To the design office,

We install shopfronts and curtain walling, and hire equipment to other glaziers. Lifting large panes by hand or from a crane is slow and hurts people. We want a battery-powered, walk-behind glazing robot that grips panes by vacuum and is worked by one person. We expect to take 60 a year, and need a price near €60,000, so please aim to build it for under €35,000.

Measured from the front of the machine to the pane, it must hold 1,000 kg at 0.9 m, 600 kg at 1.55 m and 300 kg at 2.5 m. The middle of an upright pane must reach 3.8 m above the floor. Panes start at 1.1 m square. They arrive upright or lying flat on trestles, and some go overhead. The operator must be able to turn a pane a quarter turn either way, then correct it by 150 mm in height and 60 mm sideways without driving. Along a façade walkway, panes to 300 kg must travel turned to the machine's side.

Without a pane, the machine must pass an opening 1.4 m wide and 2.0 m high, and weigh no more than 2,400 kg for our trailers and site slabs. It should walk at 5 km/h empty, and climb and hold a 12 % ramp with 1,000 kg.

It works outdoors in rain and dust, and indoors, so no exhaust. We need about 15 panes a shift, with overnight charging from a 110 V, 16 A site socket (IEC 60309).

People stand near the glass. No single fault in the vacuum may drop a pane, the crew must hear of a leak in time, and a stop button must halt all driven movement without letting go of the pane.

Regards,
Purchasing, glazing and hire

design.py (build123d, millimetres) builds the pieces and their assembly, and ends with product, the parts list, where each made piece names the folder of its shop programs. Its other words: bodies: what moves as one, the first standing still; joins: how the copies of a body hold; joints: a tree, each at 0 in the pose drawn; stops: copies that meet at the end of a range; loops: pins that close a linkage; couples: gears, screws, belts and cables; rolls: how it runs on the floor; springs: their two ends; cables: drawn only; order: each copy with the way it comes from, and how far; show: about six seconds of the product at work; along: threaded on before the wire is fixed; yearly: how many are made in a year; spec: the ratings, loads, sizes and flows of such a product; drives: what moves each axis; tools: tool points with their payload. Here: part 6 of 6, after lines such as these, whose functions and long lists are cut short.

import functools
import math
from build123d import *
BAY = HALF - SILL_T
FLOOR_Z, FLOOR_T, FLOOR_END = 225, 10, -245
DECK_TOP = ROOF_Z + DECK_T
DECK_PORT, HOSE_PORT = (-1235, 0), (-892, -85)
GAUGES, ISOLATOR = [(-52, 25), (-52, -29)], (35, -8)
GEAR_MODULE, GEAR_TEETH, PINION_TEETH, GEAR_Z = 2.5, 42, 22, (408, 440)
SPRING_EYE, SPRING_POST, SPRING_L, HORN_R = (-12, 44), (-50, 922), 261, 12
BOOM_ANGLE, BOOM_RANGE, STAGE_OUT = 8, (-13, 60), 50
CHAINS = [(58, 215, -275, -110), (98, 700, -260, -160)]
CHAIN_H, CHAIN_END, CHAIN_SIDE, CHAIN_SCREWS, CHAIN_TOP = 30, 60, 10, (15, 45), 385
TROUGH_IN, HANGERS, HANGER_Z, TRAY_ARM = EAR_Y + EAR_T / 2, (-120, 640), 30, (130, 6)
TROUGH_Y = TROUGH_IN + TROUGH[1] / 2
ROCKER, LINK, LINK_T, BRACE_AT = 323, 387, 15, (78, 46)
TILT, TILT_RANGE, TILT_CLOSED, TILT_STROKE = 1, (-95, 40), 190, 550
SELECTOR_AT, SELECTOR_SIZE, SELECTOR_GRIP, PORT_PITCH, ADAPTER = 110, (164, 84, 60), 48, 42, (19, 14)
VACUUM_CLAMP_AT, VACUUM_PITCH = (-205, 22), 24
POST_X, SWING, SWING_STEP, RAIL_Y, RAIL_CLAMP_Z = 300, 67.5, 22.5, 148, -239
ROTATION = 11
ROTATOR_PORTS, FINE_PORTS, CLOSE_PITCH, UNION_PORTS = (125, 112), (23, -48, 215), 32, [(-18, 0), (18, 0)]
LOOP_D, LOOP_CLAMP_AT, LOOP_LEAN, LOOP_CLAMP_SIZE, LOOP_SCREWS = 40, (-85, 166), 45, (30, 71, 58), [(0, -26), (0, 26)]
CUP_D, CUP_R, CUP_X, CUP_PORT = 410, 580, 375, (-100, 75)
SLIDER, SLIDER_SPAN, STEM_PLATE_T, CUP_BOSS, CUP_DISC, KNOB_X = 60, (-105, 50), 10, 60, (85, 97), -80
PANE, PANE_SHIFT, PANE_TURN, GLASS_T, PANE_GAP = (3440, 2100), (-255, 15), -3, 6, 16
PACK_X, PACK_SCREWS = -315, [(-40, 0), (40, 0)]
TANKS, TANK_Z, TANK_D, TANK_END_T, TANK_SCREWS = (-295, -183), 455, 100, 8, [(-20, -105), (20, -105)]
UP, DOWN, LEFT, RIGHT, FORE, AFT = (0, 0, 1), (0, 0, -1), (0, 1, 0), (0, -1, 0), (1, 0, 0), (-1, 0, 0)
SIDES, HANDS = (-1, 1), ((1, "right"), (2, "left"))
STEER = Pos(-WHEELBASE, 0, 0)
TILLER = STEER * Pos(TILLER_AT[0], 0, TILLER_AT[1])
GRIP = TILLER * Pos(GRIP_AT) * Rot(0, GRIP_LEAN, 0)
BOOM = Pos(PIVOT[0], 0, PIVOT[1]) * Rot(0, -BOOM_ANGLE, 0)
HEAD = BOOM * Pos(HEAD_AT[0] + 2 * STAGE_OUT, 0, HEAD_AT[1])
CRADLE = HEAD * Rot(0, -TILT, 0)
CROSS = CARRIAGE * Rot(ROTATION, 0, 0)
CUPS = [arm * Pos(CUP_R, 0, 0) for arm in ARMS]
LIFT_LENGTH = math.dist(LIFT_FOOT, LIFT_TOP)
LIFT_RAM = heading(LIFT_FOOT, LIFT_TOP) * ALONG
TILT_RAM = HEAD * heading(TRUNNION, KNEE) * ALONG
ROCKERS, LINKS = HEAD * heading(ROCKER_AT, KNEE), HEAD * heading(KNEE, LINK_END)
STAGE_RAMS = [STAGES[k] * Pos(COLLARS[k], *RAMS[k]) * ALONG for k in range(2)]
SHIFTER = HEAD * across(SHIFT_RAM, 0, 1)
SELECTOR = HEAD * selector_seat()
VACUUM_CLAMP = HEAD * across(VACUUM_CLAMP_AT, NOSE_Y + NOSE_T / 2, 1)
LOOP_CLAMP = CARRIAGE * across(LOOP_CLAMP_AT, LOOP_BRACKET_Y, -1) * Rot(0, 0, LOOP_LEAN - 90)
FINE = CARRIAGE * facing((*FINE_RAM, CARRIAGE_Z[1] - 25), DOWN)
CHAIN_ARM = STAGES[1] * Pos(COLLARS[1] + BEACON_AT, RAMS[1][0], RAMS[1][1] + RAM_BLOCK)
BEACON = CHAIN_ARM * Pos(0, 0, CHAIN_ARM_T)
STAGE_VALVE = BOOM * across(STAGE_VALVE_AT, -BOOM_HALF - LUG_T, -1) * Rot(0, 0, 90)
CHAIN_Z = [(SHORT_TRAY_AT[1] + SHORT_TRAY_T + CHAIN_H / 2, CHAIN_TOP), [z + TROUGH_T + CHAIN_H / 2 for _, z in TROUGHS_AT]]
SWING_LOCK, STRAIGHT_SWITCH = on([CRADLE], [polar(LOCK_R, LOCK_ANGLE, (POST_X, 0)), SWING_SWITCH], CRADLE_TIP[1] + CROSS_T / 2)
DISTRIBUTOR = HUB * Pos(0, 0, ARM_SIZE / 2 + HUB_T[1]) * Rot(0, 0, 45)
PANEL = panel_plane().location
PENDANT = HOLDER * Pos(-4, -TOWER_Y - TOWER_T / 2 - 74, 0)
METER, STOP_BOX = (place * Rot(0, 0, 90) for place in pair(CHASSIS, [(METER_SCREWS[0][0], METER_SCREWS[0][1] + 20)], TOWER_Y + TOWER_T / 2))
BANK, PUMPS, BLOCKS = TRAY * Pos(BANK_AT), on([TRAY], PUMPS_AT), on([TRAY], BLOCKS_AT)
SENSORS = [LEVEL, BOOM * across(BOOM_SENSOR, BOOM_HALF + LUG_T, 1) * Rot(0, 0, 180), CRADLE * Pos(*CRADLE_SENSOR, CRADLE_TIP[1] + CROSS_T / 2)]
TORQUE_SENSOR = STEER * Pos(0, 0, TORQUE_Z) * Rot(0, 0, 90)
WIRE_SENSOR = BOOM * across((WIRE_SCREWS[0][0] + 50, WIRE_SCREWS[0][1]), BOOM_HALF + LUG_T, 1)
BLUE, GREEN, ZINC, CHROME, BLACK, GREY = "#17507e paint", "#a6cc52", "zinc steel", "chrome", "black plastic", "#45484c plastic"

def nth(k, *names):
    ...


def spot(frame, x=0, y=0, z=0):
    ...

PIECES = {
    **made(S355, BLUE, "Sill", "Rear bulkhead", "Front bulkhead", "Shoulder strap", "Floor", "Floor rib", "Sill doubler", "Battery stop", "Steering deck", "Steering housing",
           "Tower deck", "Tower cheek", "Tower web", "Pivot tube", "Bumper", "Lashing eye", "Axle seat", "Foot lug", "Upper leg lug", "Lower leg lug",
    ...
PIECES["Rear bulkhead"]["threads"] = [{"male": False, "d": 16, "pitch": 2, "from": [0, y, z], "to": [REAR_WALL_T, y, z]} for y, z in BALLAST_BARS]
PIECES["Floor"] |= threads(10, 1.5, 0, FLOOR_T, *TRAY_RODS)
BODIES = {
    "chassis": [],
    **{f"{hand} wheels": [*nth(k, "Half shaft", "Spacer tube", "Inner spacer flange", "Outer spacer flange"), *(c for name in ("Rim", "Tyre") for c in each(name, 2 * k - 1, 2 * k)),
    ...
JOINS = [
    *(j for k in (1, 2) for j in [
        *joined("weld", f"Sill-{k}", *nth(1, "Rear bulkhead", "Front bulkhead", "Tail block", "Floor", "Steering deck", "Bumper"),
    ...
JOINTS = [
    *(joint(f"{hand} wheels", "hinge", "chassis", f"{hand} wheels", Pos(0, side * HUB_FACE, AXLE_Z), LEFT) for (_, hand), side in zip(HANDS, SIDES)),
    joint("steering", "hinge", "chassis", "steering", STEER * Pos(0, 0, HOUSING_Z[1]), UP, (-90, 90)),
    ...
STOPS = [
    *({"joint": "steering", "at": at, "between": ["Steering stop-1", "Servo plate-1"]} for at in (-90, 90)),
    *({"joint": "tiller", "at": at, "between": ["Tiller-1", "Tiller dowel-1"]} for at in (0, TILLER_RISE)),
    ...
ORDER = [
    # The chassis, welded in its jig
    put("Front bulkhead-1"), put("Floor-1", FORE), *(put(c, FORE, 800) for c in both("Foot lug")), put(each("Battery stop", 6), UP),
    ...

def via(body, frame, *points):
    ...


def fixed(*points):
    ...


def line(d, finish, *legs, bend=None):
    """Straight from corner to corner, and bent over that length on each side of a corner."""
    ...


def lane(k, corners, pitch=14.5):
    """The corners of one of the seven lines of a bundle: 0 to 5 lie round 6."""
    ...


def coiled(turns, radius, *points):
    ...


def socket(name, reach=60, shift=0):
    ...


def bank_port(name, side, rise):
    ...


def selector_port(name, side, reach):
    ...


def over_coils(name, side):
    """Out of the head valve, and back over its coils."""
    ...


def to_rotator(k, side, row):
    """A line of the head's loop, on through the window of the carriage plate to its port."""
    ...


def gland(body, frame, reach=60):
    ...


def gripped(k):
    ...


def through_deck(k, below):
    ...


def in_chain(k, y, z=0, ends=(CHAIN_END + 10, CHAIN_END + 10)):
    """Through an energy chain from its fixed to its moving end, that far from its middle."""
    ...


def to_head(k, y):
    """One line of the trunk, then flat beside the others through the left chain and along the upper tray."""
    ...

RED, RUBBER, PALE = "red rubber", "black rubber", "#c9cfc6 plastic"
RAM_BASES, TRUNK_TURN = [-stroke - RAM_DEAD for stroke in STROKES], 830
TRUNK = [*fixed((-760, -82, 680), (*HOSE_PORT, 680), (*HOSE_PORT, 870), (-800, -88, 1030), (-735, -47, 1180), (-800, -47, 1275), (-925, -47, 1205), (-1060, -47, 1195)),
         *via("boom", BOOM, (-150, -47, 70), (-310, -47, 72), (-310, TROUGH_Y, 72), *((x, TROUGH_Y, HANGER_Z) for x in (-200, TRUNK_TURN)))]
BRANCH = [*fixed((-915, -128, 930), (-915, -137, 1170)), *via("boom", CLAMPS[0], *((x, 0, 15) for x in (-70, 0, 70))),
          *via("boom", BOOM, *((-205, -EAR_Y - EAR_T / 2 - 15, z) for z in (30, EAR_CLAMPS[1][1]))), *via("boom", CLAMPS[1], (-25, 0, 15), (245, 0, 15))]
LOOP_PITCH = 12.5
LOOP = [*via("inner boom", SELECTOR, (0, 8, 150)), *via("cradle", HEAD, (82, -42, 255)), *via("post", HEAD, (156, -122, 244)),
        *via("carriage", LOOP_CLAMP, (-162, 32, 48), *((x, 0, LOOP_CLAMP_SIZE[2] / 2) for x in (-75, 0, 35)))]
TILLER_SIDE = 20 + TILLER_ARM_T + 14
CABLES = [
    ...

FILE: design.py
    *(line(7, RUBBER, socket(f"vacuum {k + 1}", 38 + 10 * k),
           fixed((-1017 - 10 * k, -162 - 10 * k, 625), (-915, -162 - 10 * k, 615), (-820, -170, 540 - 12 * k)), via("chassis", BLOCKS[k], (-70, 0, 50), (-34, 0, 50))) for k in (0, 1)),
    *(line(6, RUBBER, via("chassis", BLOCKS[k], (34, -14, 50)), via("chassis", PUMPS[k], (-78, -14, 50))) for k in (0, 1)),
    line(7, RUBBER, socket("tower"), through_deck(1, 746), fixed((-1130, 30, 880)), via("chassis", STOP_BOX, (12, 60, -70), (12, 60, 0))),
    line(5, RUBBER, via("chassis", STOP_BOX, (-12, 60, 0)), via("chassis", METER, (12, 60, -40))),
    line(8, RUBBER, socket("tiller"), through_deck(2, 734), fixed((-1150, 55, 865), (-1150, 135, 865), (-1200, 145, 870), (-1215, 150, 965), (-1285, 150, 965), (-1295, 150, 840), (-1440, 95, 844)),
         via("steering", TORQUE_SENSOR, (0, 95, 14), (0, 36, 14))),
    line(8, RUBBER, via("steering", TORQUE_SENSOR, (21, 21, 14), (45, 45, 14)), via("steering", STEER, (-110, TILLER_SIDE, 896), (-250, TILLER_SIDE + 3, 896), (-310, TILLER_SIDE, 845)),
         via("tiller", TILLER, (-60, 25, -30), (-90, 13, 30), (-160, 13, 5)), via("tiller", GRIP, (20, 20, -10), (-25, 60, -12), (-76, 39, -12))),
    line(6, RUBBER, socket("sensors"), through_deck(0, 756), fixed((-1040, 40, 870), (-1040, 50, 1040), (-1045, 125, 1050), (-1040, 125, 1130), (-900, 115, 1200)),
         via("boom", BOOM, (150, 95, 40)), via("boom", WIRE_SENSOR, (-80, 0, 24), (-40, 0, 24))),
    line(6, RUBBER, via("boom", WIRE_SENSOR, (0, 48, 14)), gland("boom", SENSORS[1])[:1]),
    line(1, "steel", via("boom", WIRE_SENSOR, (56, -24, 20)), via("inner boom", WIRE_SENSOR, (844, -24, 20))),
    line(6, RUBBER, socket("pendant"), through_deck(5, 746), gripped(1), fixed((-1042, -70, 856), (-1036, -125, 858), (-985, -185, 840)),
         coiled(48, 9, (-990, -205, 775), (-1075, -283, 600), (-1170, -283, 490), (-1250, -283, 540), (-1268, -283, 595)),
         fixed((-1270, -272, 640)), via("chassis", PENDANT, (-60, 20, 19), (-22, 20, 19))),
    line(7, RUBBER, socket("boom"), through_deck(3, 724), fixed((-1130, -30, 920), (-1065, -55, 975), (-1055, -128, 985), (-950, -135, 1000)), lane(4.5, BRANCH, 25)[1:],
         via("boom", STAGE_VALVE, (-24, 95, 22), (-24, 70, 22)), bend=75),
    line(5, RUBBER, via("boom", STAGE_VALVE, (28, 20, 34)), in_chain(0, 0)[1:], via("middle boom", BEACON, (75, -140, 0), (75, 0, 20), (38, 0, 20)), bend=84),
    line(12, RUBBER, socket("head", 50), fixed((-1032, -160, 638), (-905, -160, 638), (*HOSE_PORT, 640)), to_head(6, 0)[2:],
         via("inner boom", HEAD, (-400, 160, 24), (-305, 84, 20), (-235, 82, 52), (-165, 71, 52)), via("inner boom", SELECTOR, (71, -16, 0)), bend=98),
    # The cradle's lead hangs in a bight ahead of the tilt tube, which pays out as the head tilts down
    line(6, RUBBER, via("inner boom", SELECTOR, (76, 0, SELECTOR_SIZE[2]), (84, 0, 110)), via("shift frame", HEAD, (45, 100, 125), (52, 110, -10)),
         via("cradle", CRADLE, (115, 150, -10), (100, 140, 130), (30, 135, 270), (150, 140, 410), (230, 160, 440)), gland("cradle", SENSORS[2], 52)[::-1], bend=70),
    # The cradle's lead branches at its plug
    line(4, RUBBER, via("cradle", SENSORS[2], (0, 30, 14), (55, 40, 14), (55, -60, 14)), via("cradle", STRAIGHT_SWITCH, (0, 50, 55), (0, 0, 55), (0, 0, 25))),
    line(4, RUBBER, via("cradle", SENSORS[2], (0, 30, 14), (-55, 40, 14), (-55, -60, 14)), via("cradle", SWING_LOCK, (0, 50, 24), (0, 12, 24))),

    *(line(CHAIN_SIDE, BLACK, in_chain(k, side * (width - CHAIN_SIDE) / 2, z, (0, 0)), bend=(CHAIN_Z[k][1] - CHAIN_Z[k][0]) / 2 - z)
      for k, (width, *_) in enumerate(CHAINS) for side in SIDES for z in (-CHAIN_SIDE, 0, CHAIN_SIDE)),
    # The woven sleeves over the head's loop and over the trunk
    line(LOOP_D, RUBBER, [("inner boom", (LOOP[0][1] + LOOP[1][1]) / 2)], LOOP[1:-1], via("carriage", LOOP_CLAMP, (20, 0, LOOP_CLAMP_SIZE[2] / 2))),
    line(44, RUBBER, fixed((*HOSE_PORT, DECK_TOP + 7)), TRUNK[2:-1], via("boom", BOOM, (HANGERS[0] - 7, TROUGH_Y, HANGER_Z)), bend=98),

    # Oil, in compact hose that bends to a radius of 50
    *(line(16, RUBBER, fixed((PACK_X - 73, 15 * side, FLOOR_Z + 165), (PACK_X - 73, 15 * side, 620)), bank_port("pump", side, 65)[::-1]) for side in SIDES),
    *(line(12, RUBBER, bank_port("lift", side, 145), via("lift barrel", LIFT_RAM, (-25, 130 + 16 * side, 290), (0, 130 + 16 * side, 190 + 20 * side), (0, 70, 190 + 20 * side))) for side in SIDES),
    *(line(14, RUBBER, bank_port("head", side, 125 + 8 * side), fixed((-640 + 10 * side, -70, 680 + 8 * side)), to_head(k, 15 * side),
           via("inner boom", HEAD, (-405, 152 + 8 * side, 46 - 8 * side), (-312, 83, 46 - 8 * side), (-255 + 8 * side, 78, 160 - 8 * side)), over_coils("feed", side)[::-1]) for k, side in zip((4, 5), SIDES)),
    *(line(12, RUBBER, bank_port("stage", side, 125 + 8 * side), fixed((-580 + 10 * side, -95, 680 + 8 * side)), lane(k, TRUNK)[:3], lane(place, BRANCH, 11),
           via("boom", STAGE_VALVE, (9 * side - 25, 60, 54), (9 * side - 25, 20, 54)), bend=75) for k, place, side in zip((2, 3), (1.5, 4.5), SIDES)),
    *(line(10, "steel", via("boom", STAGE_VALVE, (42, 10 * side, 22), (104 - 7 * side, 10 * side, 22)),
           via("boom", BOOM, *((x, -79, 294 - 7 * side) for x in (260, -240 + 7 * side))),
           via("boom", STAGE_RAMS[0], *((-52, 11 * side, RAM_BASES[0] + z) for z in (7 * side - 40, 15))), bend=30) for side in SIDES),

    *(line(12, RUBBER, via("boom", STAGE_VALVE, (28, 20, 34 - 11 * side)), in_chain(0, 11 * side)[1:],
           via("middle boom", CHAIN_ARM, (115 - 12 * side, 11 * side - 160, -20), (115 - 12 * side, -13 * side, -12), (30, -13 * side, -12)), bend=84) for side in SIDES),
    *(line(10, RUBBER, over_coils("tilt", side), via("inner boom", HEAD, (-225, -68, 172 - 8 * side)), via("shift frame", HEAD, (-400, -60, 185 - 7 * side), (-570, -60, 160 - 7 * side)),
           via("tilt barrel", TILT_RAM, (60, -70, 80 - 16 * side), (-55, -70, 80 - 16 * side), (-55, -24, 80 - 16 * side))) for side in SIDES),
    *(line(8, "steel", via("inner boom", SELECTOR, *((side * PORT_PITCH / 2, y, 20) for y in (-SELECTOR_SIZE[1] / 2 - ADAPTER[1], -135))),
           via("inner boom", SHIFTER, (25, 0, side * PORT_PITCH / 2)), bend=45) for side in SIDES),
    *(line(10, RUBBER, selector_port("fine lift", side, 35), lane(k, LOOP, LOOP_PITCH),
           via("carriage", FINE, *((FINE_PORTS[0] + side * CLOSE_PITCH / 2, FINE_PORTS[1], FINE_PORTS[2] - ADAPTER[1] - z) for z in (35, 0)))) for k, side in zip((0, 1), SIDES)),
    *(line(10, RUBBER, selector_port("rotation", side, 35), to_rotator(k, side, -1)) for k, side in zip((3, 2), SIDES)),

    # Vacuum: two circuits, each with its pump, valve unit, tank and gauge, and two cups that lie across from each other
    *(line(14, PALE, via("chassis", PUMPS[k], (-92, 16, 85)), via("chassis", BLOCKS[k], (48, 16, 85))) for k in (0, 1)),
    *(line(14, PALE, via("chassis", BLOCKS[k], (22, 0, 114), (22, 0, 160)), fixed((-480, -130 + 70 * k, 610), *((TANKS[k], TANK_END_T - BAY + 150, TANK_Z + z) for z in (125, 72)))) for k in (0, 1)),
    *(line(6, PALE, via("chassis", BLOCKS[k], (-22, 0, 114), (-22, 0, 140 + 30 * k)), via("chassis", PANEL, *[(65, -75, -68)][k:], (55, GAUGES[k][1], -68), (*GAUGES[k], -68), (*GAUGES[k], -39))) for k in (0, 1)),
    *(line(14, RUBBER, via("chassis", BLOCKS[k], (0, 0, 114), (0, 0, 198)), to_head(k, -30 * side)[k:],
           via("inner boom", HEAD, (-375, 160 - 15 * side, 2 - 8 * side)), via("inner boom", VACUUM_CLAMP, *((x, side * VACUUM_PITCH / 2, 15) for x in (-65, 0, 140))),
           to_rotator(4 + k, side, 1)) for k, side in enumerate(SIDES)),
    *(line(14, RUBBER, via("cup frame", DISTRIBUTOR, (x, 0, -42), (x, 0, -20))) for x, _ in UNION_PORTS),
    *(line(12, PALE, via("cup frame", DISTRIBUTOR, (38 * i, 30 * k, 20), (38 * i, 90 * k, 20)), via("cup frame", cup, (-330, 60, 55), (-180, CUP_PORT[1], CUP_DISC[0] - 22), (CUP_PORT[0] - 26, CUP_PORT[1], CUP_DISC[0] - 22)))
      for cup, (i, k) in zip(CUPS, ((1, -1), (1, 1), (-1, 1), (-1, -1)))),
]

product = {
    "name": "Glazing robot, 1,000 kg",
    "yearly": 60,
    "pieces": PIECES,
    "bodies": BODIES,
    "joins": JOINS,
    "joints": JOINTS,
    "stops": STOPS,
    "loops": [{"between": ["lift rod", "boom"], "at": spot(LIFT_RAM, z=LIFT_LENGTH), "axis": LEFT},
              {"between": ["links", "cradle"], "at": spot(LINKS, LINK), "axis": LEFT},
              {"between": ["tilt rod", "rockers"], "at": spot(LINKS), "axis": LEFT}],
    "couples": [{"follows": "servo pinion", "drive": "steering", "ratio": -GEAR_TEETH / PINION_TEETH, "between": ["Steering pinion-1", "Steering gear-1"]}],
    "springs": [{"copy": "Tiller spring-1", "from": ["steering", spot(STEER, SPRING_POST[0], 0, SPRING_POST[1])], "to": ["tiller", spot(TILLER, SPRING_EYE[0], 0, SPRING_EYE[1])]}],
    "rolls": {"along": FORE, "wheels": [["right wheels", "Tyre-1", "Tyre-2"], ["left wheels", "Tyre-3", "Tyre-4"], ["right rear wheel", "Rear tyre-1"], ["left rear wheel", "Rear tyre-2"]]},
    # The lift is rated at 250 bar and peaks at the pack's 280; the tilt pulls with 225 and is relieved at 250; all else is rated at 180 and relieved at 200
    # Lift and tilt torques hold for the pose as drawn. With the boom at 60 degrees and the pane upright their levers leave 28,900 and 10,800 N m,
    # against 26,000 and 7,500 for 1,000 kg. The stages pull with 38,000 N; they run one at a time, so that the one length sensor tells both
    # The rotator turns and holds 1,000 kg with its centre 255 off the axis
    # The motor starts and stops travel at 0.5 m/s2. The brake sets at rest or on a stop button: 1,380 N m at the wheels hold 22 % with 1,000 kg, and the drive climbs 17 %
    # With a pane travel is held to 0.25 m/s, and with the cups above 2.2 m to a creep of 0.05 m/s, from which the brake cannot tip the machine
    "drives": [
        *({"joint": f"{hand} wheels", "by": ["Axle case-1", f"Half shaft-{k}"], "rated": 170, "peak": 540, "speed": 457, "brake": True} for k, hand in HANDS),
        {"joint": "steering", "by": nth(1, "Steering servo", "Servo shaft"), "rated": 140, "peak": 220, "speed": 58},
        {"joint": "boom lift", "by": nth(1, "Lift barrel", "Lift rod"), "rated": 61000, "peak": 68000, "speed": 2, "brake": True},
        {"joint": "first stage", "by": nth(1, "First stage barrel", "First stage rod"), "rated": 50500, "peak": 56500, "speed": 40, "brake": True},
        {"joint": "second stage", "by": nth(1, "Second stage barrel", "Second stage rod"), "rated": 50500, "peak": 56500, "speed": 40, "brake": True},
        {"joint": "side shift", "by": nth(1, "Shift barrel", "Shift rod"), "rated": 15500, "peak": 17500, "speed": 20, "brake": True},
        {"joint": "tilt", "by": nth(1, "Tilt barrel", "Tilt rod"), "rated": 19800, "peak": 22000, "speed": 6, "brake": True},
        {"joint": "fine lift", "by": nth(1, "Fine lift rod", "Fine lift barrel"), "rated": 22500, "peak": 25000, "speed": 25, "brake": True},
        {"joint": "rotation", "by": nth(1, "Rotator case", "Rotator shaft"), "rated": 2520, "peak": 2800, "speed": 9, "brake": True}],
    # 1,000 kg holds to 0.9 m from the bumper, 600 to 1.55 m, 300 to 2.5 m and with the head swung or unlocked,
    # which the swing switch and the lock's sensor tell; the board stops the boom beyond that chart
    # The drives are sized for 1,000 kg; with only these four cups the frame is marked 500
    "tools": [{"on": "Front hub plate-1", "at": spot(CROSS, CUP_X), "payload_kg": 1000}],
    "cables": CABLES,
    "order": ORDER,
    "show": [
        {"move": {"swing lock": 14, "tilt": -BOOM_ANGLE - TILT, "rotation": -ROTATION - PANE_TURN}, "seconds": 0.6},
        {"move": {"side swing": -SWING}, "seconds": 1},
        {"move": {"swing lock": 0, "roll": 500}, "seconds": 1},
        {"move": {"boom lift": 27, "tilt": -36, "first stage": 400}, "seconds": 1.5},
        {"move": {"second stage": 600}, "seconds": 0.8},
        {"move": {"rotation": -90 - ROTATION - PANE_TURN}, "seconds": 1.2},
        {"move": {"side shift": 30, "fine lift": 150, "steering": 35, "tiller": 40}, "seconds": 1}],
    "spec": {
        "grams": 1850000,
        "volts": 24, "watts": 3000,
        "mates": [["Cup disc-1", "G1/4"]],
        "flows": [{"of": "air", "bar": 0.7, "in": spot(cup, *CUP_PORT, CUP_DISC[1] - 2), "out": spot(cup, CUP_PORT[0] - 24, CUP_PORT[1], CUP_DISC[0] - 22), "bore": 5} for cup in CUPS]},
}
